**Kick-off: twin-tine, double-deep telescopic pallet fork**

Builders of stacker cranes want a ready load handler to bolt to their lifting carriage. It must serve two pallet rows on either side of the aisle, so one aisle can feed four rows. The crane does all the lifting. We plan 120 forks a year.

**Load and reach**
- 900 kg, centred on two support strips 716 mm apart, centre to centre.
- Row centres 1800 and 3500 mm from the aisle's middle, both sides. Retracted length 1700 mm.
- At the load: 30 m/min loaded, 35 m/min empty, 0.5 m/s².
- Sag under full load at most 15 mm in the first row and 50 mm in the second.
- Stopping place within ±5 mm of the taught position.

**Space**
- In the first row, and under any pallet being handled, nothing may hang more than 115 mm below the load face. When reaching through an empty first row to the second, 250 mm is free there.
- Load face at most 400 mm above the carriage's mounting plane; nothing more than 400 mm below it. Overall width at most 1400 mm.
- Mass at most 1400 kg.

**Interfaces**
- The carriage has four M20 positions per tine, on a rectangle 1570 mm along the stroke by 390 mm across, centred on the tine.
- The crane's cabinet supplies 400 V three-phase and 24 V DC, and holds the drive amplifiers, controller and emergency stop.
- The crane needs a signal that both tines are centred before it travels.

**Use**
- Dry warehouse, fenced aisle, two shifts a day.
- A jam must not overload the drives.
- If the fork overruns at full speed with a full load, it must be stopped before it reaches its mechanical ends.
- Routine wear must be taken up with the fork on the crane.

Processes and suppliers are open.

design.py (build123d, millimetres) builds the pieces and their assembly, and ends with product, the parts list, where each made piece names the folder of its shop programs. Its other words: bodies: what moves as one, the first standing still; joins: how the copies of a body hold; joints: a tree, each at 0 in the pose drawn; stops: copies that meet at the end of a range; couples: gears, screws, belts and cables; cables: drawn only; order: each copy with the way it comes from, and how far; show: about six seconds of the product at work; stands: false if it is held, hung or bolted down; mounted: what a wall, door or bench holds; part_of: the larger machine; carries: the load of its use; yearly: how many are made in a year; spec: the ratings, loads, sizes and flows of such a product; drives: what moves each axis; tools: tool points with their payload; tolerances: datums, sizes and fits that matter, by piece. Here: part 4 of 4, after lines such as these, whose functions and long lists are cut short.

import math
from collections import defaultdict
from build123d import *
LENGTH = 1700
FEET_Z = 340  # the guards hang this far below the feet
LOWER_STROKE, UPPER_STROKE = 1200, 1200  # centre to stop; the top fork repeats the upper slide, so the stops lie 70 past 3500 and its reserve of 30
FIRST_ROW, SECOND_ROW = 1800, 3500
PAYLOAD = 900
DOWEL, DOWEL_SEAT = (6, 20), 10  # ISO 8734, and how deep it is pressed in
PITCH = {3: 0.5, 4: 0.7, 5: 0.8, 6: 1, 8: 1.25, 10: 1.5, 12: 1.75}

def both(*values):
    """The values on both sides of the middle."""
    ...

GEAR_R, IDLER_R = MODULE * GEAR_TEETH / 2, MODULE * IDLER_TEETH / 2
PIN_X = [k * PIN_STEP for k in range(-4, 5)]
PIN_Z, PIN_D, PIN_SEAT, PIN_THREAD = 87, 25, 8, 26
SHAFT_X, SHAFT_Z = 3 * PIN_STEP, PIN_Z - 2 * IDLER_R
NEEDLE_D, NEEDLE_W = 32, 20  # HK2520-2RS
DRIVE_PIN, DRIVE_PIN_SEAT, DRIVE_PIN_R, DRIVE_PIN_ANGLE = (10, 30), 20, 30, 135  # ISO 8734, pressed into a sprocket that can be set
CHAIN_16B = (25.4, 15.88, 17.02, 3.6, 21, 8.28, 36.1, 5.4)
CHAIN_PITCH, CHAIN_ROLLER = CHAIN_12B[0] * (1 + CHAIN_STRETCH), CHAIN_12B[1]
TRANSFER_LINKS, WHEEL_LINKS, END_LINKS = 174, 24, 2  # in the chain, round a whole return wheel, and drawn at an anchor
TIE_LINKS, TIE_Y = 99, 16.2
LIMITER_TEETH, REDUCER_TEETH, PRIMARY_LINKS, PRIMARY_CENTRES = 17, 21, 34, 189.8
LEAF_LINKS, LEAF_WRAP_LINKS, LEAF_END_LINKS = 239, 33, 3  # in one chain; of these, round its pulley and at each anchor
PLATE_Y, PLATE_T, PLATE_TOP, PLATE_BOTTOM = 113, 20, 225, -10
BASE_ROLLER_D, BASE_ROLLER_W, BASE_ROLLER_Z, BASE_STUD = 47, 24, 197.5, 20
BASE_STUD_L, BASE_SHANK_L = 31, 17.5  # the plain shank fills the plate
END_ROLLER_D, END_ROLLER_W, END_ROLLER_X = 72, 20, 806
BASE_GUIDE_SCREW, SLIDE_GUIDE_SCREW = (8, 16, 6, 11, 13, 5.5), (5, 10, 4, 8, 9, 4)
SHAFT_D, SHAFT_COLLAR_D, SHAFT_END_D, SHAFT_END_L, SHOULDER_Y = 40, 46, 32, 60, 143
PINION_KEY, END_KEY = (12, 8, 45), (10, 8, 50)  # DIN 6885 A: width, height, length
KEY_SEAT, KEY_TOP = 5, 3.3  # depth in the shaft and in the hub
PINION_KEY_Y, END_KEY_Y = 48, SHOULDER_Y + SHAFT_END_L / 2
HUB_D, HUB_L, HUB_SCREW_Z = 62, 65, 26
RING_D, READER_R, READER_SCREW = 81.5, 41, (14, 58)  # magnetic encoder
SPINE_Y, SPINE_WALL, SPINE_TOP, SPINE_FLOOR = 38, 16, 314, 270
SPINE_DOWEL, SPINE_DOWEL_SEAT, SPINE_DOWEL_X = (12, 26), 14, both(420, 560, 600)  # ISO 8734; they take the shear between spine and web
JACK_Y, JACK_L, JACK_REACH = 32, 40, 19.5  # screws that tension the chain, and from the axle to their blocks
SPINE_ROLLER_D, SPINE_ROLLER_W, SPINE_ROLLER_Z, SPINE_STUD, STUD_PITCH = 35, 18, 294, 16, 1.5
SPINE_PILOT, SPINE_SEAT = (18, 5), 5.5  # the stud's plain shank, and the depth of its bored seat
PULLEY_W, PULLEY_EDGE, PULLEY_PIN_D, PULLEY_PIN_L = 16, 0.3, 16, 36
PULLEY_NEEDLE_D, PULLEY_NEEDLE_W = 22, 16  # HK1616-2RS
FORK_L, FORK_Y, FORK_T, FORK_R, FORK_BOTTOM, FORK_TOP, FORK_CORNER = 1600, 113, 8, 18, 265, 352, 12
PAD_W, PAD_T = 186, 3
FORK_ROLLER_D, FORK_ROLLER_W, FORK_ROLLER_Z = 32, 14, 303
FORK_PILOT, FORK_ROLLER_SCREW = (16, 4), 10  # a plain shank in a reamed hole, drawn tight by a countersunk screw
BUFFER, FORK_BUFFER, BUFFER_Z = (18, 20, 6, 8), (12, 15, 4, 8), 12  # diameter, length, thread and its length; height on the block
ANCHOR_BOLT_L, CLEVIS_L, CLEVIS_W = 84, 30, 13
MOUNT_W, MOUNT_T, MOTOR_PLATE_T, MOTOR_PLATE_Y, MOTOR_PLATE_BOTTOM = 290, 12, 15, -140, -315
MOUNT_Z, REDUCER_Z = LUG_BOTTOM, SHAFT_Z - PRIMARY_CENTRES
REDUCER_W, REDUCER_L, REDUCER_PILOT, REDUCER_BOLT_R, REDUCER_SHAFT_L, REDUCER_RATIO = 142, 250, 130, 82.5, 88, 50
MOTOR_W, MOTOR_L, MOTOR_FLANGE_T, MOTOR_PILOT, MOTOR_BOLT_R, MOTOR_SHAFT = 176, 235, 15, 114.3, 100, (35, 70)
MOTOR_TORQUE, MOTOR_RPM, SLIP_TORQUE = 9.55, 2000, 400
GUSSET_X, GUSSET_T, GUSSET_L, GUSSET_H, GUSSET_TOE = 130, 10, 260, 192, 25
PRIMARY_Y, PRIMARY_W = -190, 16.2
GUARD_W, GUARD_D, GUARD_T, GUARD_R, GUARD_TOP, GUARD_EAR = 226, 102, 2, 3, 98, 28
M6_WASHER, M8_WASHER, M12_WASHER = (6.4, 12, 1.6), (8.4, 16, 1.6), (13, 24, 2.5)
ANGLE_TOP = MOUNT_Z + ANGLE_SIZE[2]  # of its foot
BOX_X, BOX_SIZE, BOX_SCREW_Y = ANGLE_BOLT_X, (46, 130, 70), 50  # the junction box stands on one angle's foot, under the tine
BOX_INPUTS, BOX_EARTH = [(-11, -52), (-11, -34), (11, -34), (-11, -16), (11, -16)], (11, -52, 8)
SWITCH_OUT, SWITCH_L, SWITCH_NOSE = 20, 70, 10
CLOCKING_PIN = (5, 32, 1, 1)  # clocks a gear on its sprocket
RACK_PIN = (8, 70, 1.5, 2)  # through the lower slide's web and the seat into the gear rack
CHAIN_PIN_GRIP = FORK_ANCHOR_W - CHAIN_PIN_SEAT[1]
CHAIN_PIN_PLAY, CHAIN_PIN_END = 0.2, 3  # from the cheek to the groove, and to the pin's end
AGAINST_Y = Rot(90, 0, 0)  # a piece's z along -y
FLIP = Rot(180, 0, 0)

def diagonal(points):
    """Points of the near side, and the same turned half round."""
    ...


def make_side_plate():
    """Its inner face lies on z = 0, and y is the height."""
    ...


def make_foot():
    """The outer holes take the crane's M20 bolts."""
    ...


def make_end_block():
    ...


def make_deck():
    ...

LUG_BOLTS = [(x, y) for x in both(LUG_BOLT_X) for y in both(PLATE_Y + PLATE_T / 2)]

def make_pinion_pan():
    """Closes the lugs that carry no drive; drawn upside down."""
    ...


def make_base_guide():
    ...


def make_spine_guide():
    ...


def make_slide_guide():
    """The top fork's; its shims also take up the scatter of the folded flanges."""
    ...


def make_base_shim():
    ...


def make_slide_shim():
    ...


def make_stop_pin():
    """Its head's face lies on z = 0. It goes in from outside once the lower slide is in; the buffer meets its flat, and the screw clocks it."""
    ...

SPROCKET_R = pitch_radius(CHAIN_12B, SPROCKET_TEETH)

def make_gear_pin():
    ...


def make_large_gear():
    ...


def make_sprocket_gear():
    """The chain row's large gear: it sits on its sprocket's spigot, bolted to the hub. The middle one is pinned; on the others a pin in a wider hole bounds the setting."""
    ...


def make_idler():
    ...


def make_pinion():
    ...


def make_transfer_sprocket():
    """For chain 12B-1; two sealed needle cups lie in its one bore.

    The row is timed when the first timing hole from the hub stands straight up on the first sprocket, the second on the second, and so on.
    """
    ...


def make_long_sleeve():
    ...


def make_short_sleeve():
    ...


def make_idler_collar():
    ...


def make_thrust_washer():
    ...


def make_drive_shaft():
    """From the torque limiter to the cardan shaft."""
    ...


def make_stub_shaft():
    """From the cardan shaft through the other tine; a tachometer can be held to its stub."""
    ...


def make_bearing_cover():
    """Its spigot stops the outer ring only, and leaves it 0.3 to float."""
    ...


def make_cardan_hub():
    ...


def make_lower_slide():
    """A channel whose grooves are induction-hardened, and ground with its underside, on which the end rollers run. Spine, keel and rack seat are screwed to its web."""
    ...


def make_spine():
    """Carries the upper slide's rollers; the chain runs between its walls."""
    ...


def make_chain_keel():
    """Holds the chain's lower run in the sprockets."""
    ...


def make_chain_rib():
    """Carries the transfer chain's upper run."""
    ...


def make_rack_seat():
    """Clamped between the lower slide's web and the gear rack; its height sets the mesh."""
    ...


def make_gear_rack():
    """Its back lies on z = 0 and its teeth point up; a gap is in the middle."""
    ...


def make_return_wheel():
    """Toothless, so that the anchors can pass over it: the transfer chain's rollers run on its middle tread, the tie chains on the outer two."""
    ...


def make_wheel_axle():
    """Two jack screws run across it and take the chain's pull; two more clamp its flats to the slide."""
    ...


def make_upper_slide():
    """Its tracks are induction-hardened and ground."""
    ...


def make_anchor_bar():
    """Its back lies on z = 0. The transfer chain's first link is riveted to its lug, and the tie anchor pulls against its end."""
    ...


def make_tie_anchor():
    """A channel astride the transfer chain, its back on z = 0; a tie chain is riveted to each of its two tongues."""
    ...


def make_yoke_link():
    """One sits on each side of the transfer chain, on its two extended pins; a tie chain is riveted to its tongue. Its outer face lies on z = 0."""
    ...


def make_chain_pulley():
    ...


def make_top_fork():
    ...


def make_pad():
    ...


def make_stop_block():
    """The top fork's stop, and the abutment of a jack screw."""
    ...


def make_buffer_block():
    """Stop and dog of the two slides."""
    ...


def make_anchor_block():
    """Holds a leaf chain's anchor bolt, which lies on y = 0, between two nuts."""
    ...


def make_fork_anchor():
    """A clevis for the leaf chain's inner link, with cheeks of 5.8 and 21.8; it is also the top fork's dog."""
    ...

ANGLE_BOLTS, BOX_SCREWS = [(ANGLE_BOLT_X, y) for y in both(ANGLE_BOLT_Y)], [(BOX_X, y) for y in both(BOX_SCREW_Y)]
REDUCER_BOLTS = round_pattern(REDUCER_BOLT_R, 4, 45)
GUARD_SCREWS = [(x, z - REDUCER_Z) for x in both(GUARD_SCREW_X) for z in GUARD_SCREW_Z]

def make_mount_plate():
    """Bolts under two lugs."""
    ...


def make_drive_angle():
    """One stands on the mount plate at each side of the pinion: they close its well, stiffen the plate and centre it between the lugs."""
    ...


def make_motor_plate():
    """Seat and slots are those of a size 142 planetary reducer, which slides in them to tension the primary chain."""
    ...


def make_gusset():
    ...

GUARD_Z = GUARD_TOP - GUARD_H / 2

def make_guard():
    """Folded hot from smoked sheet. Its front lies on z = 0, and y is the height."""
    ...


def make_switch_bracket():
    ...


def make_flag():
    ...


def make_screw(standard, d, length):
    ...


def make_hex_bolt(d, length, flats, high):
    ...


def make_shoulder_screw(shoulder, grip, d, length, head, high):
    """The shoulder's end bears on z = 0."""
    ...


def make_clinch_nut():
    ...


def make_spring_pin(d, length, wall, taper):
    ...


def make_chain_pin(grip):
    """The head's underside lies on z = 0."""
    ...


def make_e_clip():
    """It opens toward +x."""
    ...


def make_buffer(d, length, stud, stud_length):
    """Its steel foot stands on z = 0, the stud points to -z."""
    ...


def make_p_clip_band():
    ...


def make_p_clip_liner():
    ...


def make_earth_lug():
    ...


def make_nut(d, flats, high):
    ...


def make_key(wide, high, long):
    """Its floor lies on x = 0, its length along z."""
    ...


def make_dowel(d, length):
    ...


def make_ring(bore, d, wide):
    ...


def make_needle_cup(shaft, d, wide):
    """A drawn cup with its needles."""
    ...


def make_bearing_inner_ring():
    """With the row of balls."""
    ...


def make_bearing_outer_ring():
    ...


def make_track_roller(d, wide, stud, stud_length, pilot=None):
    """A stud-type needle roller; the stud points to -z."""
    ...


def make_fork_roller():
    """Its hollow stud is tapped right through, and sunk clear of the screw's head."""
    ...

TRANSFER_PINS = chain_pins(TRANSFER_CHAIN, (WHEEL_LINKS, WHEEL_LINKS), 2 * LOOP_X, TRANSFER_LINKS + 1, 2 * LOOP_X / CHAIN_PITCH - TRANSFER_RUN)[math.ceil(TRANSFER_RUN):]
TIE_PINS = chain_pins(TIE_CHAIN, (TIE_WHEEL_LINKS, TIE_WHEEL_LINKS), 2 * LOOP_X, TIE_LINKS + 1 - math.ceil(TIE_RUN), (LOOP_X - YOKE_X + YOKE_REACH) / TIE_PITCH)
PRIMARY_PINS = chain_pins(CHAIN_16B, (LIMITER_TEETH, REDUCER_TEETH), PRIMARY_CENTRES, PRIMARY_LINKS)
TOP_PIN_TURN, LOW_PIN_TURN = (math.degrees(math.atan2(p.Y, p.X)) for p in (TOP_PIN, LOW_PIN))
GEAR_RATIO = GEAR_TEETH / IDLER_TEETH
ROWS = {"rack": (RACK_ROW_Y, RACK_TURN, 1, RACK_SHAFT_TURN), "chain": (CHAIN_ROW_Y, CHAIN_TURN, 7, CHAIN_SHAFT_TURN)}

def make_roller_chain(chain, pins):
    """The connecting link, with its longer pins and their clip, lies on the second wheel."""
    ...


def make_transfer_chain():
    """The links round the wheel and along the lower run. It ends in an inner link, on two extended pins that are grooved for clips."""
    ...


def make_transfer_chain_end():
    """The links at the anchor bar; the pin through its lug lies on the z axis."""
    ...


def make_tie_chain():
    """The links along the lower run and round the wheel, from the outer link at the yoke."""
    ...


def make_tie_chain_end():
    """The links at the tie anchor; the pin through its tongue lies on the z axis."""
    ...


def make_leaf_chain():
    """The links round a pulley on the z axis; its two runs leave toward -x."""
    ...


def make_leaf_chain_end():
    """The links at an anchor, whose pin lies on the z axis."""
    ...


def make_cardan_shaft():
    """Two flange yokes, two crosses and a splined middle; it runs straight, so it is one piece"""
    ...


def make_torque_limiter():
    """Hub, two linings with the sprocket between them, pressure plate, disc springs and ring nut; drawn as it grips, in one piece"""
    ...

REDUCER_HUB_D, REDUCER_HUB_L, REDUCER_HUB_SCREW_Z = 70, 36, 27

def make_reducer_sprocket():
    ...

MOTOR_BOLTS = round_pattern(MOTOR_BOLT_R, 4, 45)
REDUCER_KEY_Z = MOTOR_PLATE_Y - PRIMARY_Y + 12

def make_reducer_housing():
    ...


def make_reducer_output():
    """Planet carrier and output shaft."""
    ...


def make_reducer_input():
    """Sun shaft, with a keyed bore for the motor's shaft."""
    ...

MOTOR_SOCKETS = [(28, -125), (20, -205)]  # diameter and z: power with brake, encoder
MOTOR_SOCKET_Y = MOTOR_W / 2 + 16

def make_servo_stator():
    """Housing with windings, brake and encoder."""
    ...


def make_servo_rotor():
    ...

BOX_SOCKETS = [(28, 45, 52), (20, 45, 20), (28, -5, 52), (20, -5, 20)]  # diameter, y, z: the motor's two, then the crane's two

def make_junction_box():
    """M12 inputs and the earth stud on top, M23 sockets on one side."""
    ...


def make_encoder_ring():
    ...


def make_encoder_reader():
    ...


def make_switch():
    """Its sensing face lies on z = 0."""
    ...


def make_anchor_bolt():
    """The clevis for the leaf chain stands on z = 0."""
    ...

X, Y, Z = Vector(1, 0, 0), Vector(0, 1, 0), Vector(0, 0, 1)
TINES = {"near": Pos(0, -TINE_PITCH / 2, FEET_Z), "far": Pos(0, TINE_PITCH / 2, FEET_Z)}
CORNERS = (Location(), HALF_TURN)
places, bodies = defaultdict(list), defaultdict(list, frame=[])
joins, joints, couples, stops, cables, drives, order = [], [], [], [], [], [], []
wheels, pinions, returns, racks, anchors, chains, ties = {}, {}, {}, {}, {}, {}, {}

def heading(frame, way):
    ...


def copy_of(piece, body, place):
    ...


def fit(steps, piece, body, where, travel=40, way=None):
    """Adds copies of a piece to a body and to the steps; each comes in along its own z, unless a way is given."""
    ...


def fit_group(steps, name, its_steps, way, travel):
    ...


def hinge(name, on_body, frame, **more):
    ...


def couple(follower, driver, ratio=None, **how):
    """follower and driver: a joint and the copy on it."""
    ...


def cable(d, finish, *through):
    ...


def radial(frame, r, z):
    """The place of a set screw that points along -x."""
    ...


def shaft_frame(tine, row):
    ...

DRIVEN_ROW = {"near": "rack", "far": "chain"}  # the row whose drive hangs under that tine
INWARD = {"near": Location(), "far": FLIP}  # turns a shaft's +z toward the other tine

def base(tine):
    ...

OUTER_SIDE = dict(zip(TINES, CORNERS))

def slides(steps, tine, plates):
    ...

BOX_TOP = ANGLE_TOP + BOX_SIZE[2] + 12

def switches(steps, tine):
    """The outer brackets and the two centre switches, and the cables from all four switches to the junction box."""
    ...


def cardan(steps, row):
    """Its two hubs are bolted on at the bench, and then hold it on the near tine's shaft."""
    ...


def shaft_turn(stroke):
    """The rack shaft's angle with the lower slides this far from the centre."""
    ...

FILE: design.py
def drive(steps, tine):
    """Servo, reducer, primary chain and torque limiter. The far tine's drive is the near one's turned half round."""
    row = DRIVEN_ROW[tine]
    shaft_body, output_body, rotor_body = f"{row} shaft", f"{row} reducer", f"{row} rotor"
    frame = TINES[tine] * OUTER_SIDE[tine] * Pos(-SHAFT_X, 0, 0)
    upright = TINES[tine] * Pos(PIN_X[ROWS[row][2]], 0, 0)
    out = Vector(heading(frame, -Y))
    reducer = frame * Pos(0, MOTOR_PLATE_Y, REDUCER_Z) * AGAINST_Y
    motor = reducer * Pos(0, 0, -REDUCER_L)

    own = []  # the bracket is MAG welded with 6 mm fillets
    mount = fit(own, "Mount plate", "frame", frame * Pos(0, 0, MOUNT_Z))
    plate = fit(own, "Motor plate", "frame", reducer)
    gussets = fit(own, "Gusset", "frame", [frame * Pos(x, MOTOR_PLATE_Y, MOUNT_Z - MOUNT_T) * Plane.YZ.location for x in (GUSSET_X, -GUSSET_X - GUSSET_T)], way=-Z)
    joins.extend([[plate, mount, "weld"]] + [[gusset, other, "weld"] for gusset in gussets for other in (mount, plate)])
    fit(own, "Drive angle", "frame", [frame * turn * Pos(0, 0, MOUNT_Z) for turn in CORNERS])
    bolts = [frame * Pos(x, y, 0) for x, y in diagonal(ANGLE_BOLTS)]
    fit(own, "Washer M12", "frame", [bolt * Pos(0, 0, ANGLE_TOP) for bolt in bolts])
    fit(own, "Hexagon bolt M12x40", "frame", [bolt * Pos(0, 0, ANGLE_TOP + M12_WASHER[2]) for bolt in bolts], 50)
    fit(own, "Nut M12", "frame", [bolt * Pos(0, 0, MOUNT_Z - MOUNT_T) * FLIP for bolt in bolts])
    fit(own, "Junction box", "frame", upright * Pos(BOX_X, 0, ANGLE_TOP))
    fit(own, "Cap screw M6x35", "frame", [upright * Pos(x, y, MOUNT_Z - MOUNT_T) * FLIP for x, y in BOX_SCREWS])
    fit_group(steps, f"{row} bracket", own, -Z, 150)
    fit(steps, "Cap screw M10x25", "frame", [frame * Pos(x, y, MOUNT_Z - MOUNT_T) * FLIP for x, y in LUG_BOLTS])

    loop = frame * Pos(0, PRIMARY_Y, SHAFT_Z) * AGAINST_Y * Rot(0, 0, -90)
    output = reducer * Rot(0, 0, LOW_PIN_TURN - 90)
    gearbox = [copy_of("Reducer housing", "frame", reducer), copy_of("Reducer output", output_body, output), copy_of("Reducer input", rotor_body, reducer)]
    steps.append({"put": gearbox, "path": [list(-110 * out), list(-250 * Z)]})
    slots = [reducer * Pos(x, y, MOTOR_PLATE_T) for x, y in REDUCER_BOLTS]  # a spanner reaches these bolts behind the sprocket, to tension the chain
    fit(steps, "Washer M12", "frame", slots)
    fit(steps, "Hexagon bolt M12x35", "frame", [slot * Pos(0, 0, M12_WASHER[2]) for slot in slots])
    servo = [copy_of("Servo stator", "frame", motor), copy_of("Servo rotor", rotor_body, motor)]
    steps.append({"put": servo, "path": [list(-85 * out), list(-250 * Z)]})
    fit(steps, "Cap screw M12x30", "frame", [motor * Pos(x, y, -MOTOR_FLANGE_T) * FLIP for x, y in MOTOR_BOLTS])

    fit(steps, "Key 12x8x45", output_body, output * Pos(SHAFT_D / 2 - KEY_SEAT, 0, REDUCER_KEY_Z), 20, heading(output, X))
    hub = output * Pos(0, 0, MOTOR_PLATE_Y - PRIMARY_Y)
    low_sprocket = fit(steps, "Reducer sprocket", output_body, hub, 70)
    fit(steps, "Set screw M8x12", output_body, radial(hub, REDUCER_HUB_D / 2, REDUCER_HUB_SCREW_Z), 20)
    end = shaft_frame(tine, row) * INWARD[tine] * FLIP
    fit(steps, "Key 10x8x50", shaft_body, end * Pos(SHAFT_END_D / 2 - KEY_SEAT, 0, END_KEY_Y), 20, heading(end, X))
    limiter = fit(steps, "Torque limiter", shaft_body, end * Pos(0, 0, SHOULDER_Y), 90)
    fit(steps, "Set screw M8x12", shaft_body, radial(end, HUB_D / 2, SHOULDER_Y + 14), 20)
    chain = copy_of("Primary chain", "frame", loop)
    steps.append({"put": [chain], "in_place": "wound"})
    guard = frame * Pos(0, MOTOR_PLATE_Y - MOTOR_PLATE_T - GUARD_D, GUARD_Z) * AGAINST_Y
    fit(steps, "Guard", "frame", guard, 130)
    ears = [reducer * Pos(x, y, MOTOR_PLATE_T + GUARD_T) for x, y in GUARD_SCREWS]
    fit(steps, "Washer M6", "frame", ears)
    fit(steps, "Button screw M6x12", "frame", [ear * Pos(0, 0, M6_WASHER[2]) for ear in ears])

    hinge(shaft_body, "frame", shaft_frame(tine, row), **({"range": [0, shaft_turn(LOWER_STROKE)]} if row == "rack" else {}))
    hinge(output_body, "frame", reducer)
    hinge(rotor_body, "frame", motor)
    couple((output_body, low_sprocket), (shaft_body, limiter), belt=chain)
    couple((rotor_body, gearbox[2]), (output_body, gearbox[1]), REDUCER_RATIO, unit=True)

    # Reducer 94 %, chain 97 %; the limiter sets the peak. Motor 1 is rated at its cross shaft, motor 2 at the upper slide, after gears and chain of 90 %.
    gearing, lever = REDUCER_RATIO * LIMITER_TEETH / REDUCER_TEETH, IDLER_R * SPROCKET_R / GEAR_R
    torque, turning = MOTOR_TORQUE * gearing * 0.94 * 0.97, 6 * MOTOR_RPM / gearing
    if row == "rack":
        rating = {"joint": shaft_body, "speed": round(turning), "rated": round(torque), "peak": SLIP_TORQUE}
    else:
        rating = {"joint": anchors["near", 1][0], "with": "rack shaft", "speed": round(math.radians(turning) * lever),
                  "rated": round(0.9 * torque / lever * 1000, -1), "peak": round(0.9 * SLIP_TORQUE / lever * 1000, -1)}
    drives.append({**rating, "by": servo, "brake": True})

    side, (input_x, input_y) = -out.Y, BOX_INPUTS[0]
    for (d, z), (_, box_y, box_z), thick, swing in zip(MOTOR_SOCKETS, BOX_SOCKETS, (12, 8), (55, 85)):
        y, socket_x = side * (MOTOR_PLATE_Y + REDUCER_L - z), BOX_X + BOX_SIZE[0] / 2 + 22
        high, low = ANGLE_TOP + box_z, REDUCER_Z + MOTOR_SOCKET_Y
        cable(thick, "dark grey plastic", *[("frame", upright, point, direction) for point, direction in (
            ((22, y, low), X), ((socket_x, y, low), X), ((socket_x + swing, y - side * swing, (low + high) / 2), -side * Y),
            ((socket_x + swing, box_y + side * swing, high), -side * Y), ((socket_x, box_y, high), -X))])
    cable(4.5, "black plastic", *[("frame", upright, point, direction) for point, direction in (
        ((0, 5 - PLATE_Y, SHAFT_Z + READER_R + 25), Z), ((28, 7 - PLATE_Y, 61), X), ((BOX_X - 45, input_y, 55), X), ((BOX_X + input_x, input_y, BOX_TOP), -Z))])


def train(tine, row, first):
    """Couples a gear row outward from the gear that is already turned."""
    for k in sorted(range(len(PIN_X)), key=lambda k: abs(k - first))[1:]:
        couple(wheels[tine, row, k], wheels[tine, row, k - (1 if k > first else -1)], -GEAR_RATIO if k % 2 else -1 / GEAR_RATIO)


for tine in TINES:
    tine_steps, *side_plates = base(tine)
    switches(tine_steps, tine)
    slides(tine_steps, tine, side_plates)
    fit_group(order, f"{tine} tine", tine_steps, Y, 300)
    for row in ROWS:
        if tine == "near":
            cardan(order, row)
        fit(order, "Set screw M8x12", f"{row} shaft", radial(shaft_frame(tine, row) * INWARD[tine], HUB_D / 2, SHOULDER_Y + HUB_SCREW_Z), 20)

# Motor 1 turns the rack row, which moves the lower slides. Motor 2 turns the chain row, whose sprockets move the chain
# in each lower slide, and that the upper slide: its travel is the lower slide's less that of the sprockets' teeth.
# The rows lie open, since the fork works in the crane's fenced aisle.
RACK_IDLER, CHAIN_IDLER = ROWS["rack"][2], ROWS["chain"][2]
WHEEL_FEED = WHEEL_LINKS * CHAIN_PITCH / 360  # of chain, for a degree of a return wheel
for tine in TINES:
    couple(wheels[tine, "rack", RACK_IDLER], pinions[tine, "rack"], -1)
    train(tine, "rack", RACK_IDLER)
    couple(racks[tine], wheels[tine, "rack", 0], math.radians(GEAR_R))
# The chain row turns by the lower slide's travel less the upper slide's, so motor 2 stands still on the way to the second row.
couple(returns["near", 1], anchors["near", 1], 1 / WHEEL_FEED, belt=chains["near"])
couple(wheels["near", "sprocket", 0], returns["near", 1], belt=chains["near"], crossed=True)  # the sprockets lie outside the loop
train("near", "chain", 0)
couple(pinions["near", "chain"], wheels["near", "chain", CHAIN_IDLER], -1)
couple(wheels["far", "chain", CHAIN_IDLER], pinions["far", "chain"], -1)
train("far", "chain", CHAIN_IDLER)
couple(returns["far", 1], wheels["far", "sprocket", 0], belt=chains["far"], crossed=True)
couple(anchors["far", 1], returns["far", 1], WHEEL_FEED, belt=chains["far"])
for tine in TINES:
    couple(returns[tine, 0], anchors[tine, 0], 1 / WHEEL_FEED, belt=ties[tine][0])
# The chain also runs in the other four sprockets of its row, which take it over in turn as the lower slide comes in. Run right out, it has left them.
for tine in TINES:
    for k in (4, 8):
        couple(wheels[tine, "sprocket", k], wheels[tine, "sprocket", k - 2], 1, belt=chains[tine])
for tine in TINES:
    drive(order, tine)


def copies(piece, shape):
    return [place * shape for place in places[piece]]


if __name__ == "__main__":
    assembly = Compound(children=[
        *copies("Side plate", make_side_plate()),  # Side plate
        *copies("Foot", make_foot()),  # Foot
        *copies("End block", make_end_block()),  # End block
        *copies("Deck", make_deck()),  # Deck
        *copies("Pinion pan", make_pinion_pan()),  # Pinion pan
        *copies("Base guide", make_base_guide()),  # Base guide
        *copies("Spine guide", make_spine_guide()),  # Spine guide
        *copies("Slide guide", make_slide_guide()),  # Slide guide
        *copies("Base shim", make_base_shim()),  # Base shim
        *copies("Slide shim", make_slide_shim()),  # Slide shim
        *copies("Stop pin", make_stop_pin()),  # Stop pin
        *copies("Gear pin", make_gear_pin()),  # Gear pin
        *copies("Large gear", make_large_gear()),  # Large gear
        *copies("Sprocket gear", make_sprocket_gear()),  # Sprocket gear
        *copies("Idler", make_idler()),  # Idler
        *copies("Pinion", make_pinion()),  # Pinion
        *copies("Transfer sprocket", make_transfer_sprocket()),  # Transfer sprocket
        *copies("Long sleeve", make_long_sleeve()),  # Long sleeve
        *copies("Short sleeve", make_short_sleeve()),  # Short sleeve
        *copies("Idler collar", make_idler_collar()),  # Idler collar
        *copies("Thrust washer", make_thrust_washer()),  # Thrust washer
        *copies("Drive shaft", make_drive_shaft()),  # Drive shaft
        *copies("Stub shaft", make_stub_shaft()),  # Stub shaft
        *copies("Bearing cover", make_bearing_cover()),  # Bearing cover
        *copies("Cardan hub", make_cardan_hub()),  # Cardan hub
        *copies("Lower slide", make_lower_slide()),  # Lower slide
        *copies("Spine", make_spine()),  # Spine
        *copies("Chain keel", make_chain_keel()),  # Chain keel
        *copies("Chain rib", make_chain_rib()),  # Chain rib
        *copies("Rack seat", make_rack_seat()),  # Rack seat
        *copies("Gear rack", make_gear_rack()),  # Gear rack
        *copies("Return wheel", make_return_wheel()),  # Return wheel
        *copies("Wheel axle", make_wheel_axle()),  # Wheel axle
        *copies("Upper slide", make_upper_slide()),  # Upper slide
        *copies("Anchor bar", make_anchor_bar()),  # Anchor bar
        *copies("Tie anchor", make_tie_anchor()),  # Tie anchor
        *copies("Yoke link", make_yoke_link()),  # Yoke link
        *copies("Chain pulley", make_chain_pulley()),  # Chain pulley
        *copies("Top fork", make_top_fork()),  # Top fork
        *copies("Pad", make_pad()),  # Pad
        *copies("Stop block", make_stop_block()),  # Stop block
        *copies("Buffer block", make_buffer_block()),  # Buffer block
        *copies("Anchor block", make_anchor_block()),  # Anchor block
        *copies("Fork anchor", make_fork_anchor()),  # Fork anchor
        *copies("Mount plate", make_mount_plate()),  # Mount plate
        *copies("Motor plate", make_motor_plate()),  # Motor plate
        *copies("Gusset", make_gusset()),  # Gusset
        *copies("Drive angle", make_drive_angle()),  # Drive angle
        *copies("Guard", make_guard()),  # Guard
        *copies("Switch bracket", make_switch_bracket()),  # Switch bracket
        *copies("Flag", make_flag()),  # Flag
        *copies("Base roller", make_track_roller(BASE_ROLLER_D, BASE_ROLLER_W, BASE_STUD, BASE_STUD_L)),  # Base roller
        *copies("End roller", make_track_roller(END_ROLLER_D, END_ROLLER_W, BASE_STUD, BASE_STUD_L)),  # End roller
        *copies("Spine roller", make_track_roller(SPINE_ROLLER_D, SPINE_ROLLER_W, SPINE_STUD, SPINE_WALL, SPINE_PILOT)),  # Spine roller
        *copies("Fork roller", make_fork_roller()),  # Fork roller
        *copies("Needle bearing", make_needle_cup(PIN_D, NEEDLE_D, NEEDLE_W)),  # Needle bearing
        *copies("Pulley bearing", make_needle_cup(PULLEY_PIN_D, PULLEY_NEEDLE_D, PULLEY_NEEDLE_W)),  # Pulley bearing
        *copies("Bearing inner ring", make_bearing_inner_ring()),  # Bearing inner ring
        *copies("Bearing outer ring", make_bearing_outer_ring()),  # Bearing outer ring
        *copies("Pulley pin", make_dowel(PULLEY_PIN_D, PULLEY_PIN_L)),  # Pulley pin
        *copies("Dowel 6x20", make_dowel(*DOWEL)),  # Dowel 6x20
        *copies("Spine dowel", make_dowel(*SPINE_DOWEL)),  # Spine dowel
        *copies("Drive pin", make_dowel(*DRIVE_PIN)),  # Drive pin
        *copies("Rack pin", make_spring_pin(*RACK_PIN)),  # Rack pin
        *copies("Clocking pin", make_spring_pin(*CLOCKING_PIN)),  # Clocking pin
        *copies("Key 12x8x45", make_key(*PINION_KEY)),  # Key 12x8x45
        *copies("Key 10x8x50", make_key(*END_KEY)),  # Key 10x8x50
        *copies("Transfer chain", make_transfer_chain()),  # Transfer chain
        *copies("Transfer chain end", make_transfer_chain_end()),  # Transfer chain end
        *copies("Tie chain", make_tie_chain()),  # Tie chain
        *copies("Tie chain end", make_tie_chain_end()),  # Tie chain end
        *copies("Primary chain", make_roller_chain(CHAIN_16B, PRIMARY_PINS)),  # Primary chain
        *copies("Leaf chain", make_leaf_chain()),  # Leaf chain
        *copies("Leaf chain end", make_leaf_chain_end()),  # Leaf chain end
        *copies("Anchor bolt", make_anchor_bolt()),  # Anchor bolt
        *copies("Buffer", make_buffer(*BUFFER)),  # Buffer
        *copies("Fork buffer", make_buffer(*FORK_BUFFER)),  # Fork buffer
        *copies("Cardan shaft", make_cardan_shaft()),  # Cardan shaft
        *copies("Torque limiter", make_torque_limiter()),  # Torque limiter
        *copies("Reducer sprocket", make_reducer_sprocket()),  # Reducer sprocket
        *copies("Reducer housing", make_reducer_housing()),  # Reducer housing
        *copies("Reducer output", make_reducer_output()),  # Reducer output
        *copies("Reducer input", make_reducer_input()),  # Reducer input
        *copies("Servo stator", make_servo_stator()),  # Servo stator
        *copies("Servo rotor", make_servo_rotor()),  # Servo rotor
        *copies("Junction box", make_junction_box()),  # Junction box
        *copies("Encoder ring", make_encoder_ring()),  # Encoder ring
        *copies("Encoder reader", make_encoder_reader()),  # Encoder reader
        *copies("Photoelectric switch", make_switch()),  # Photoelectric switch
        *copies("Button screw M5x10", make_screw("ISO7380", 5, 10)),  # Button screw M5x10
        *copies("Button screw M5x25", make_screw("ISO7380", 5, 25)),  # Button screw M5x25
        *copies("Button screw M6x12", make_screw("ISO7380", 6, 12)),  # Button screw M6x12
        *copies("Button screw M8x25", make_screw("ISO7380", 8, 25)),  # Button screw M8x25
        *copies("Button screw M10x16", make_screw("ISO7380", 10, 16)),  # Button screw M10x16
        *copies("Button screw M10x35", make_screw("ISO7380", 10, 35)),  # Button screw M10x35
        *copies("Cap screw M3x12", make_screw("ISO4762", 3, 12)),  # Cap screw M3x12
        *copies("Cap screw M6x35", make_screw("ISO4762", 6, 35)),  # Cap screw M6x35
        *copies("Cap screw M8x25", make_screw("ISO4762", 8, 25)),  # Cap screw M8x25
        *copies("Cap screw M10x20", make_screw("ISO4762", 10, 20)),  # Cap screw M10x20
        *copies("Cap screw M10x25", make_screw("ISO4762", 10, 25)),  # Cap screw M10x25
        *copies("Cap screw M10x35", make_screw("ISO4762", 10, 35)),  # Cap screw M10x35
        *copies("Cap screw M12x30", make_screw("ISO4762", 12, 30)),  # Cap screw M12x30
        *copies("Hexagon bolt M8x50", make_hex_bolt(8, 50, 13, 5.3)),  # Hexagon bolt M8x50
        *copies("Hexagon bolt M12x35", make_hex_bolt(12, 35, 18, 7.5)),  # Hexagon bolt M12x35
        *copies("Hexagon bolt M12x40", make_hex_bolt(12, 40, 18, 7.5)),  # Hexagon bolt M12x40
        *copies("Countersunk screw M5x12", make_screw("ISO10642", 5, 12)),  # Countersunk screw M5x12
        *copies("Countersunk screw M5x20", make_screw("ISO10642", 5, 20)),  # Countersunk screw M5x20
        *copies("Countersunk screw M5x30", make_screw("ISO10642", 5, 30)),  # Countersunk screw M5x30
        *copies("Countersunk screw M6x20", make_screw("ISO10642", 6, 20)),  # Countersunk screw M6x20
        *copies("Countersunk screw M6x25", make_screw("ISO10642", 6, 25)),  # Countersunk screw M6x25
        *copies("Countersunk screw M6x30", make_screw("ISO10642", 6, 30)),  # Countersunk screw M6x30
        *copies("Countersunk screw M8x20", make_screw("ISO10642", 8, 20)),  # Countersunk screw M8x20
        *copies("Countersunk screw M10x20", make_screw("ISO10642", 10, 20)),  # Countersunk screw M10x20
        *copies("Countersunk screw M10x70", make_screw("ISO10642", 10, 70)),  # Countersunk screw M10x70
        *copies("Set screw M4x8", make_screw("ISO4026", 4, 8)),  # Set screw M4x8
        *copies("Set screw M8x8", make_screw("ISO4026", 8, 8)),  # Set screw M8x8
        *copies("Set screw M8x12", make_screw("ISO4026", 8, 12)),  # Set screw M8x12
        *copies("Set screw M8x40", make_screw("ISO4026", 8, JACK_L)),  # Set screw M8x40
        *copies("Shoulder screw M4", make_shoulder_screw(*SLIDE_GUIDE_SCREW)),  # Shoulder screw M4
        *copies("Shoulder screw M6", make_shoulder_screw(*BASE_GUIDE_SCREW)),  # Shoulder screw M6
        *copies("Clinch nut", make_clinch_nut()),  # Clinch nut
        *copies("Clip band", make_p_clip_band()),  # Clip band
        *copies("Clip liner", make_p_clip_liner()),  # Clip liner
        *copies("Earth lug", make_earth_lug()),  # Earth lug
        *copies("Roller nut", make_nut(BASE_STUD, 30, 10)),  # Roller nut
        *copies("Switch nut", make_nut(12, 18, 6)),  # Switch nut
        *copies("Nut M8", make_nut(8, 13, 6.8)),  # Nut M8
        *copies("Nut M10", make_nut(10, 16, 8.4)),  # Nut M10
        *copies("Nut M12", make_nut(12, 18, 10.8)),  # Nut M12
        *copies("Washer M6", make_ring(*M6_WASHER)),  # Washer M6
        *copies("Washer M8", make_ring(*M8_WASHER)),  # Washer M8
        *copies("Washer M12", make_ring(*M12_WASHER)),  # Washer M12
        *copies("Chain pin", make_chain_pin(CHAIN_PIN_GRIP)),  # Chain pin
        *copies("Clevis pin", make_chain_pin(CLEVIS_W)),  # Clevis pin
        *copies("E-clip", make_e_clip()),  # E-clip
    ])


def made(material, finish):
    return {"material": material, "finish": finish}


def bought(name, finish, grams, *threads, material="steel"):
    return {"bought": name, "material": material, "finish": finish, "grams": grams, **({"threads": [t for group in threads for t in group]} if threads else {})}


def thread(d, start, end, male=False, pitch=None):
    return [{"male": male, "d": d, "pitch": pitch or PITCH[d], "from": list(start), "to": list(end)}]


def track_roller(d, wide, stud, shank, length, grams, finish):
    """These rollers are made to order, with shorter studs than the stock series."""
    return bought(f"stud-type full-complement track roller {d} x {wide}, M{stud}x{STUD_PITCH}, sealed", finish, grams, thread(stud, (0, 0, -shank), (0, 0, -length), True, STUD_PITCH))


def buffer(d, length, stud, stud_length, grams):
    return bought(f"polyurethane stop buffer {d} x {length}, 90 Shore A, steel foot with stud M{stud}", "black rubber", grams,
                  thread(stud, (0, 0, 0), (0, 0, -stud_length), True), material="rubber")


PALE, BRACKET_PAINT, DARK_PHOSPHATE = "#cfd0d2 paint", "#7d5f48 paint", "#4b4b4d phosphated steel"
REDUCER = "planetary reducer, size 142, two stages, 50:1, 650 N m"
SERVO = "AC servo motor 400 V 2 kW, 9.55 N m, 2000 rpm, 176 flange, with 24 V brake, thermal protector and absolute encoder"
LIMITER = "friction torque limiter 400 N m with disc springs and plate sprocket 16B-1, 17 teeth"
ENCODER = "magnetic ring encoder with reader, bore 40, 24 V, 32768 steps"
BEARING = "ball bearing 6007-2RS, 35 x 62 x 14"
CLIP = "P-clip 12 mm, band 12 wide, rubber-lined steel, M5"
SWITCH_THREAD = thread(12, (0, 0, 0), (0, 0, -SWITCH_L), True, 1)

MADE = {
    "Side plate": made("structural steel S355", PALE),
    "Foot": made("mild steel S235", "#e2e2e4 paint"),
    "End block": made("mild steel S235", PALE),
    "Deck": made("steel DC01", "#e6e5d8 paint"),
    "Pinion pan": made("steel DC01", PALE),
    "Base guide": made("HDPE", "#d8d8d4 plastic"),
    "Spine guide": made("HDPE", "#6e6e6c plastic"),
    "Slide guide": made("HDPE", "#6e6e6c plastic"),
    "Base shim": made("stainless steel 304", "stainless steel"),
    "Slide shim": made("stainless steel 304", "stainless steel"),
    "Stop pin": made("steel C45", "zinc steel"),
    "Gear pin": made("hardened shaft steel", "bright steel"),
    "Large gear": made("case-hardening steel 16MnCr5", "bright steel"),
    "Sprocket gear": made("case-hardening steel 16MnCr5", "bright steel"),
    "Idler": made("case-hardening steel 16MnCr5", "bright steel"),
    "Pinion": made("steel C45", "steel"),
    "Transfer sprocket": made("steel C45", "bright steel"),
    "Long sleeve": made("acetal (POM)", "white plastic"),
    "Short sleeve": made("acetal (POM)", "white plastic"),
    "Idler collar": made("acetal (POM)", "white plastic"),
    "Thrust washer": made("acetal (POM)", "white plastic"),
    "Drive shaft": made("alloy steel 42CrMo4", "bright steel"),
    "Stub shaft": made("alloy steel 42CrMo4", "bright steel"),
    "Bearing cover": made("mild steel S235", PALE),
    "Cardan hub": made("steel C45", "zinc steel"),
    "Lower slide": made("alloy steel 42CrMo4", DARK_PHOSPHATE),
    "Spine": made("alloy steel 42CrMo4", DARK_PHOSPHATE),
    "Chain keel": made("steel C45", DARK_PHOSPHATE),
    "Chain rib": made("steel C45", DARK_PHOSPHATE),
    "Rack seat": made("steel C45", DARK_PHOSPHATE),
    "Gear rack": made("steel C45", "dark grey steel"),
    "Return wheel": made("alloy steel 42CrMo4", "blackened steel"),
    "Wheel axle": made("case-hardening steel 16MnCr5", "steel"),
    "Upper slide": made("alloy steel 42CrMo4", "#82827e phosphated steel"),
    "Anchor bar": made("steel C45", DARK_PHOSPHATE),
    "Tie anchor": made("steel C45", "blackened steel"),
    "Yoke link": made("alloy steel 42CrMo4", "blackened steel"),
    "Chain pulley": made("alloy steel 42CrMo4", "bright steel"),
    "Top fork": made("structural steel S355", "#5e5e5a paint"),
    "Pad": made("rubber NBR", "#5a3a32 rubber"),
    "Stop block": made("steel C45", "blackened steel"),
    "Buffer block": made("steel C45", "blackened steel"),
    "Anchor block": made("steel C45", "blackened steel"),
    "Fork anchor": made("steel C45", "blackened steel"),
    "Mount plate": made("mild steel S235", BRACKET_PAINT),
    "Motor plate": made("mild steel S235", BRACKET_PAINT),
    "Gusset": made("mild steel S235", BRACKET_PAINT),
    "Drive angle": made("mild steel S235", "#1c5f1e paint"),
    "Guard": made("PC", "#a8937f clear plastic"),
    "Switch bracket": made("stainless steel 304", "stainless steel"),
    "Flag": made("steel DC01", "zinc steel"),
}

BOUGHT = {
    "Base roller": track_roller(BASE_ROLLER_D, BASE_ROLLER_W, BASE_STUD, BASE_SHANK_L, BASE_STUD_L, 395, "bright steel"),
    "End roller": track_roller(END_ROLLER_D, END_ROLLER_W, BASE_STUD, BASE_SHANK_L, BASE_STUD_L, 700, "bright steel"),
    "Spine roller": track_roller(SPINE_ROLLER_D, SPINE_ROLLER_W, SPINE_STUD, SPINE_PILOT[1], SPINE_WALL, 155, "grey steel"),
    "Fork roller": bought(f"full-complement track roller {FORK_ROLLER_D} x {FORK_ROLLER_W} on a hollow stud {FORK_PILOT[0]}, tapped M{FORK_ROLLER_SCREW}, sealed", "bright steel", 80,
                          thread(FORK_ROLLER_SCREW, (0, 0, -1.5), (0, 0, FORK_ROLLER_W))),
    "Needle bearing": bought("drawn cup needle bearing HK2520-2RS, sealed, 25 x 32 x 20", "bright steel", 33),
    "Pulley bearing": bought("drawn cup needle bearing HK1616-2RS, sealed, 16 x 22 x 16", "bright steel", 15),
    "Bearing inner ring": bought(BEARING, "bright steel", 60),
    "Bearing outer ring": bought(BEARING, "bright steel", 95),
    "Pulley pin": bought("hardened dowel pin ISO 8734 16 x 36", "bright steel", 56),
    "Dowel 6x20": bought("hardened dowel pin ISO 8734 6 x 20", "bright steel", 4.4),
    "Spine dowel": bought("hardened dowel pin ISO 8734 12 x 26", "bright steel", 23),
    "Drive pin": bought("hardened dowel pin ISO 8734 10 x 30", "bright steel", 18),
    "Rack pin": bought("slotted spring pin ISO 8752 8 x 70, heavy duty, 42.76 kN", "oiled spring steel", 16, material="spring steel"),
    "Clocking pin": bought("slotted spring pin ISO 8752 5 x 32, heavy duty, 17.54 kN", "oiled spring steel", 3, material="spring steel"),
    "Key 12x8x45": bought("parallel key 12 x 8 x 45 to DIN 6885 A", "bright steel", 32),
    "Key 10x8x50": bought("parallel key 10 x 8 x 50 to DIN 6885 A", "bright steel", 30),
    "Transfer chain": bought(f"roller chain 12B-1, simplex, {TRANSFER_LINKS} pitches, two extended pins at one end: its last {len(TRANSFER_PINS) - 1} pitches", "dark grey steel", 1040),
    "Transfer chain end": bought(f"roller chain 12B-1, simplex: its first {END_LINKS} pitches, with a riveting link", "dark grey steel", 53),
    "Tie chain": bought(f"leaf chain LL0822, 18 kN, {TIE_LINKS} pitches, a riveting link at each end: its first {len(TIE_PINS) - 1} pitches", "dark grey steel", 470),
    "Tie chain end": bought(f"leaf chain LL0822, 18 kN: its last {END_LINKS} pitches", "dark grey steel", 12),
    "Primary chain": bought(f"roller chain 16B-1, simplex, {PRIMARY_LINKS} pitches", "grey steel", 2340),
    "Leaf chain": bought(f"leaf chain LH0822, 22 kN, {LEAF_LINKS} pitches: the {LEAF_WRAP_LINKS} at its pulley", "dark grey steel", 280),
    "Leaf chain end": bought(f"leaf chain LH0822, 22 kN: its last {LEAF_END_LINKS} pitches", "dark grey steel", 25),
    "Buffer": buffer(*BUFFER, 11),
    "Fork buffer": buffer(*FORK_BUFFER, 4),
    "Anchor bolt": bought("anchor bolt M8 for leaf chain LH0822", "blackened steel", 62, thread(8, (0, 0, 0), (0, 0, -ANCHOR_BOLT_L), True)),
    "Cardan shaft": bought("cardan shaft with length compensation, flanges 120, 300 long", "#45453f paint", 12000),
    "Torque limiter": bought(LIMITER, "bright steel", 4450, thread(8, (HUB_D / 2, 0, 14), (SHAFT_END_D / 2 + KEY_TOP, 0, 14))),
    "Reducer sprocket": bought("sprocket 16B-1, 21 teeth, bore 40, keyway 12", "steel", 3100, thread(8, (REDUCER_HUB_D / 2, 0, REDUCER_HUB_SCREW_Z), (SHAFT_D / 2 + KEY_TOP, 0, REDUCER_HUB_SCREW_Z))),
    "Reducer housing": bought(REDUCER, "#5c3a2a paint", 11500, *[thread(12, (x, y, 0), (x, y, -22)) for x, y in REDUCER_BOLTS],
                              *[thread(12, (x, y, -REDUCER_L), (x, y, 22 - REDUCER_L)) for x, y in MOTOR_BOLTS]),
    "Reducer output": bought(REDUCER, "bright steel", 5500),
    "Reducer input": bought(REDUCER, "bright steel", 1000),
    "Servo stator": bought(SERVO, "#c9bba2 paint", 12500),
    "Servo rotor": bought(SERVO, "bright steel", 4500),
    "Junction box": bought("junction box IP65 with five M12 inputs 24 V, M23 sockets 630 V 30 A and earth stud", "#8c8f91 paint", 750,
                           *[thread(6, (0, y, 0), (0, y, 16)) for y in both(BOX_SCREW_Y)], material="aluminium"),
    "Encoder ring": bought(ENCODER, "black steel", 384, thread(4, (28, 0, 14), (SHAFT_D / 2, 0, 14))),
    "Encoder reader": bought(ENCODER, "zinc", 32, material="zinc"),
    "Photoelectric switch": bought("photoelectric proximity switch M12x1, background suppression to 150 mm, 24 V PNP", "nickel", 30, SWITCH_THREAD, material="brass"),
    "Shoulder screw M4": bought("shoulder screw 5 x 10, M4, 12.9", "blackened steel", 4, thread(4, (0, 0, -2), (0, 0, -SLIDE_GUIDE_SCREW[3]), True)),
    "Shoulder screw M6": bought("shoulder screw 8 x 16, M6, ISO 7379, 12.9", "blackened steel", 13.5, thread(6, (0, 0, -2.6), (0, 0, -BASE_GUIDE_SCREW[3]), True)),
    "Chain pin": bought(f"hardened headed pin 5 x {CHAIN_PIN_GRIP + CHAIN_PIN_END}, grooved for DIN 6799", "bright steel", 5.7),
    "Clevis pin": bought(f"hardened headed pin 5 x {CLEVIS_W + CHAIN_PIN_END}, grooved for DIN 6799", "bright steel", 3),
    "Clip band": bought(CLIP, "zinc steel", 5.9, material="zinc steel"),
    "Clip liner": {**bought(CLIP, "black rubber", 1.3, material="rubber"), "flexible": True},
    "Earth lug": bought("bare ring terminal 4 mm2, M5", "tin", 1.5, material="copper, tinned"),
}

STANDARD = {
    "Button screw M5x10": "ISO7380 M5x10",
    "Button screw M5x25": "ISO7380 M5x25",
    "Button screw M6x12": "ISO7380 M6x12",
    "Button screw M8x25": "ISO7380 M8x25",
    "Button screw M10x16": "ISO7380 M10x16",
    "Button screw M10x35": "ISO7380 M10x35",
    "Cap screw M3x12": "ISO4762 M3x12",
    "Cap screw M6x35": "ISO4762 M6x35",
    "Cap screw M8x25": "ISO4762 M8x25",
    "Cap screw M10x20": "ISO4762 M10x20",
    "Cap screw M10x25": "ISO4762 M10x25",
    "Cap screw M10x35": "ISO4762 M10x35",
    "Cap screw M12x30": "ISO4762 M12x30",
    "Hexagon bolt M8x50": "ISO4017 M8x50",
    "Hexagon bolt M12x35": "ISO4017 M12x35",
    "Hexagon bolt M12x40": "ISO4017 M12x40",
    "Countersunk screw M5x12": "ISO10642 M5x12",
    "Countersunk screw M5x20": "ISO10642 M5x20",
    "Countersunk screw M5x30": "ISO10642 M5x30",
    "Countersunk screw M6x20": "ISO10642 M6x20",
    "Countersunk screw M6x25": "ISO10642 M6x25",
    "Countersunk screw M6x30": "ISO10642 M6x30",
    "Countersunk screw M8x20": "ISO10642 M8x20",
    "Countersunk screw M10x20": "ISO10642 M10x20",
    "Countersunk screw M10x70": "ISO10642 M10x70",
    "Set screw M4x8": "ISO4026 M4x8",
    "Set screw M8x8": "ISO4026 M8x8",
    "Set screw M8x12": "ISO4026 M8x12",
    "Set screw M8x40": "ISO4026 M8x40",
    "Roller nut": "ISO4035 M20x1.5",
    "Switch nut": "ISO4035 M12x1",
    "Nut M8": "ISO4032 M8",
    "Nut M10": "ISO4032 M10",
    "Nut M12": "ISO4032 M12",
    "Washer M6": "ISO7089 M6",
    "Washer M8": "ISO7089 M8",
    "Washer M12": "ISO7089 M12",
    "E-clip": "DIN6799 4",
    "Clinch nut": "CLINCH M5",
}


def to(lower, upper):
    """The joints' values for these strokes from the centre."""
    return {"rack shaft": shaft_turn(lower), "near upper slide": UPPER_STROKE + upper}


product = {
    "name": "Double-deep telescopic pallet fork",
    "yearly": 120,
    "pieces": {**{name: {"folder": name.lower().replace(" ", "_"), **entry} for name, entry in MADE.items()}, **BOUGHT,
               **{name: {"bought": size} for name, size in STANDARD.items()}},
    "bodies": dict(bodies),
    "joins": joins,
    # Each spine is screwed to its lower slide, their dowel holes are reamed through both, and they stay a marked pair
    "tolerances": {"together": [["Spine", "Lower slide"]]},
    "joints": joints,
    "stops": stops,
    "couples": couples,
    "drives": drives,
    "tools": [{"on": "Pad-1", "at": [-LOWER_STROKE - 2 * UPPER_STROKE, 0, FEET_Z + FORK_TOP + PAD_T], "payload_kg": PAYLOAD}],
    # Supply, from the crane's cabinet to the M23 sockets of each junction box:
    #   400 V three-phase from one servo amplifier for each motor, 5 A rated and 15 A peak, with safe torque off from the crane's two-channel emergency stop;
    #   24 V DC 1.5 A for each brake, from its amplifier's brake output, cut by the same stop; 24 V DC 0.5 A for switches and encoders.
    #   The cabinet holds a 10 A breaker for each amplifier, and fuses of 2 A for each brake and 1 A for the sensors.
    # Earth: the fourth core of each power cable, to the motor and the box's stud, and from there 4 mm2 to a screw of its own in that tine's side plate.
    # Each servo: a 12 mm cable (4 x 1.5 and a pair for the brake) and an 8 mm encoder cable, both to its amplifier.
    # Each cross shaft's encoder: a 4.5 mm cable to input 1 of its box, and on to the amplifier's second encoder input.
    # Switches, 4 mm cables to the other inputs, and on to the crane's controller.
    #   Each box: its own tine's lower slide centred and top fork centred. Near box also: the right end and slow-down switches. Far box also: the left ones.
    #   The cardan shafts keep the lower slides in step, so one end or slow-down switch serves both. A broken chain can part the tines,
    #   so the crane travels only while all four centre switches see their flags.
    #   The amplifiers brake to each row by the cross shafts' encoders. Motor 2 is released only while the lower slides are centred,
    #   and is held to the first row's stroke by both its encoders; motor 1 is released only while motor 2 stands at its middle.
    #   The two slow-down switches lie in parallel, on both amplifiers' safe speed inputs: when neither sees its lower slide, it must come down
    #   the working ramp to a creep of 30 mm/s; if it is faster, torque is cut and the brakes close.
    #   The crane's controller checks that this signal comes on in every second-row stroke, and otherwise bars the next one.
    #   The two end switches lie in parallel: when neither sees its lower slide, both drives are braked and cut.
    # All signals leave a box by its one 19-pin socket. The cables' plugs are left off
    "cables": cables,
    "order": order,
    "show": [{"move": to(0, 0), "seconds": 1.8}, {"move": to(0, FIRST_ROW / 2), "seconds": 1}, {"move": to(0, 0), "seconds": 1},
             {"move": to(SECOND_ROW / 3, SECOND_ROW / 3), "seconds": 1.6}, {"move": to(0, 0), "seconds": 1.6}],
    "carries": [{"on": ["Pad-1", "Pad-2"], "newtons": round(PAYLOAD * 9.81)}],
    "stands": False,
    "mounted": [f"Foot-{k + 1}" for k in range(len(places["Foot"]))],
    "part_of": "stacker crane",
    "spec": {"grams": 1280000, "size": [(LENGTH + FORK_L) / 2 + LOWER_STROKE + 2 * UPPER_STROKE, None, None], "volts": 400, "watts": 4000},
}
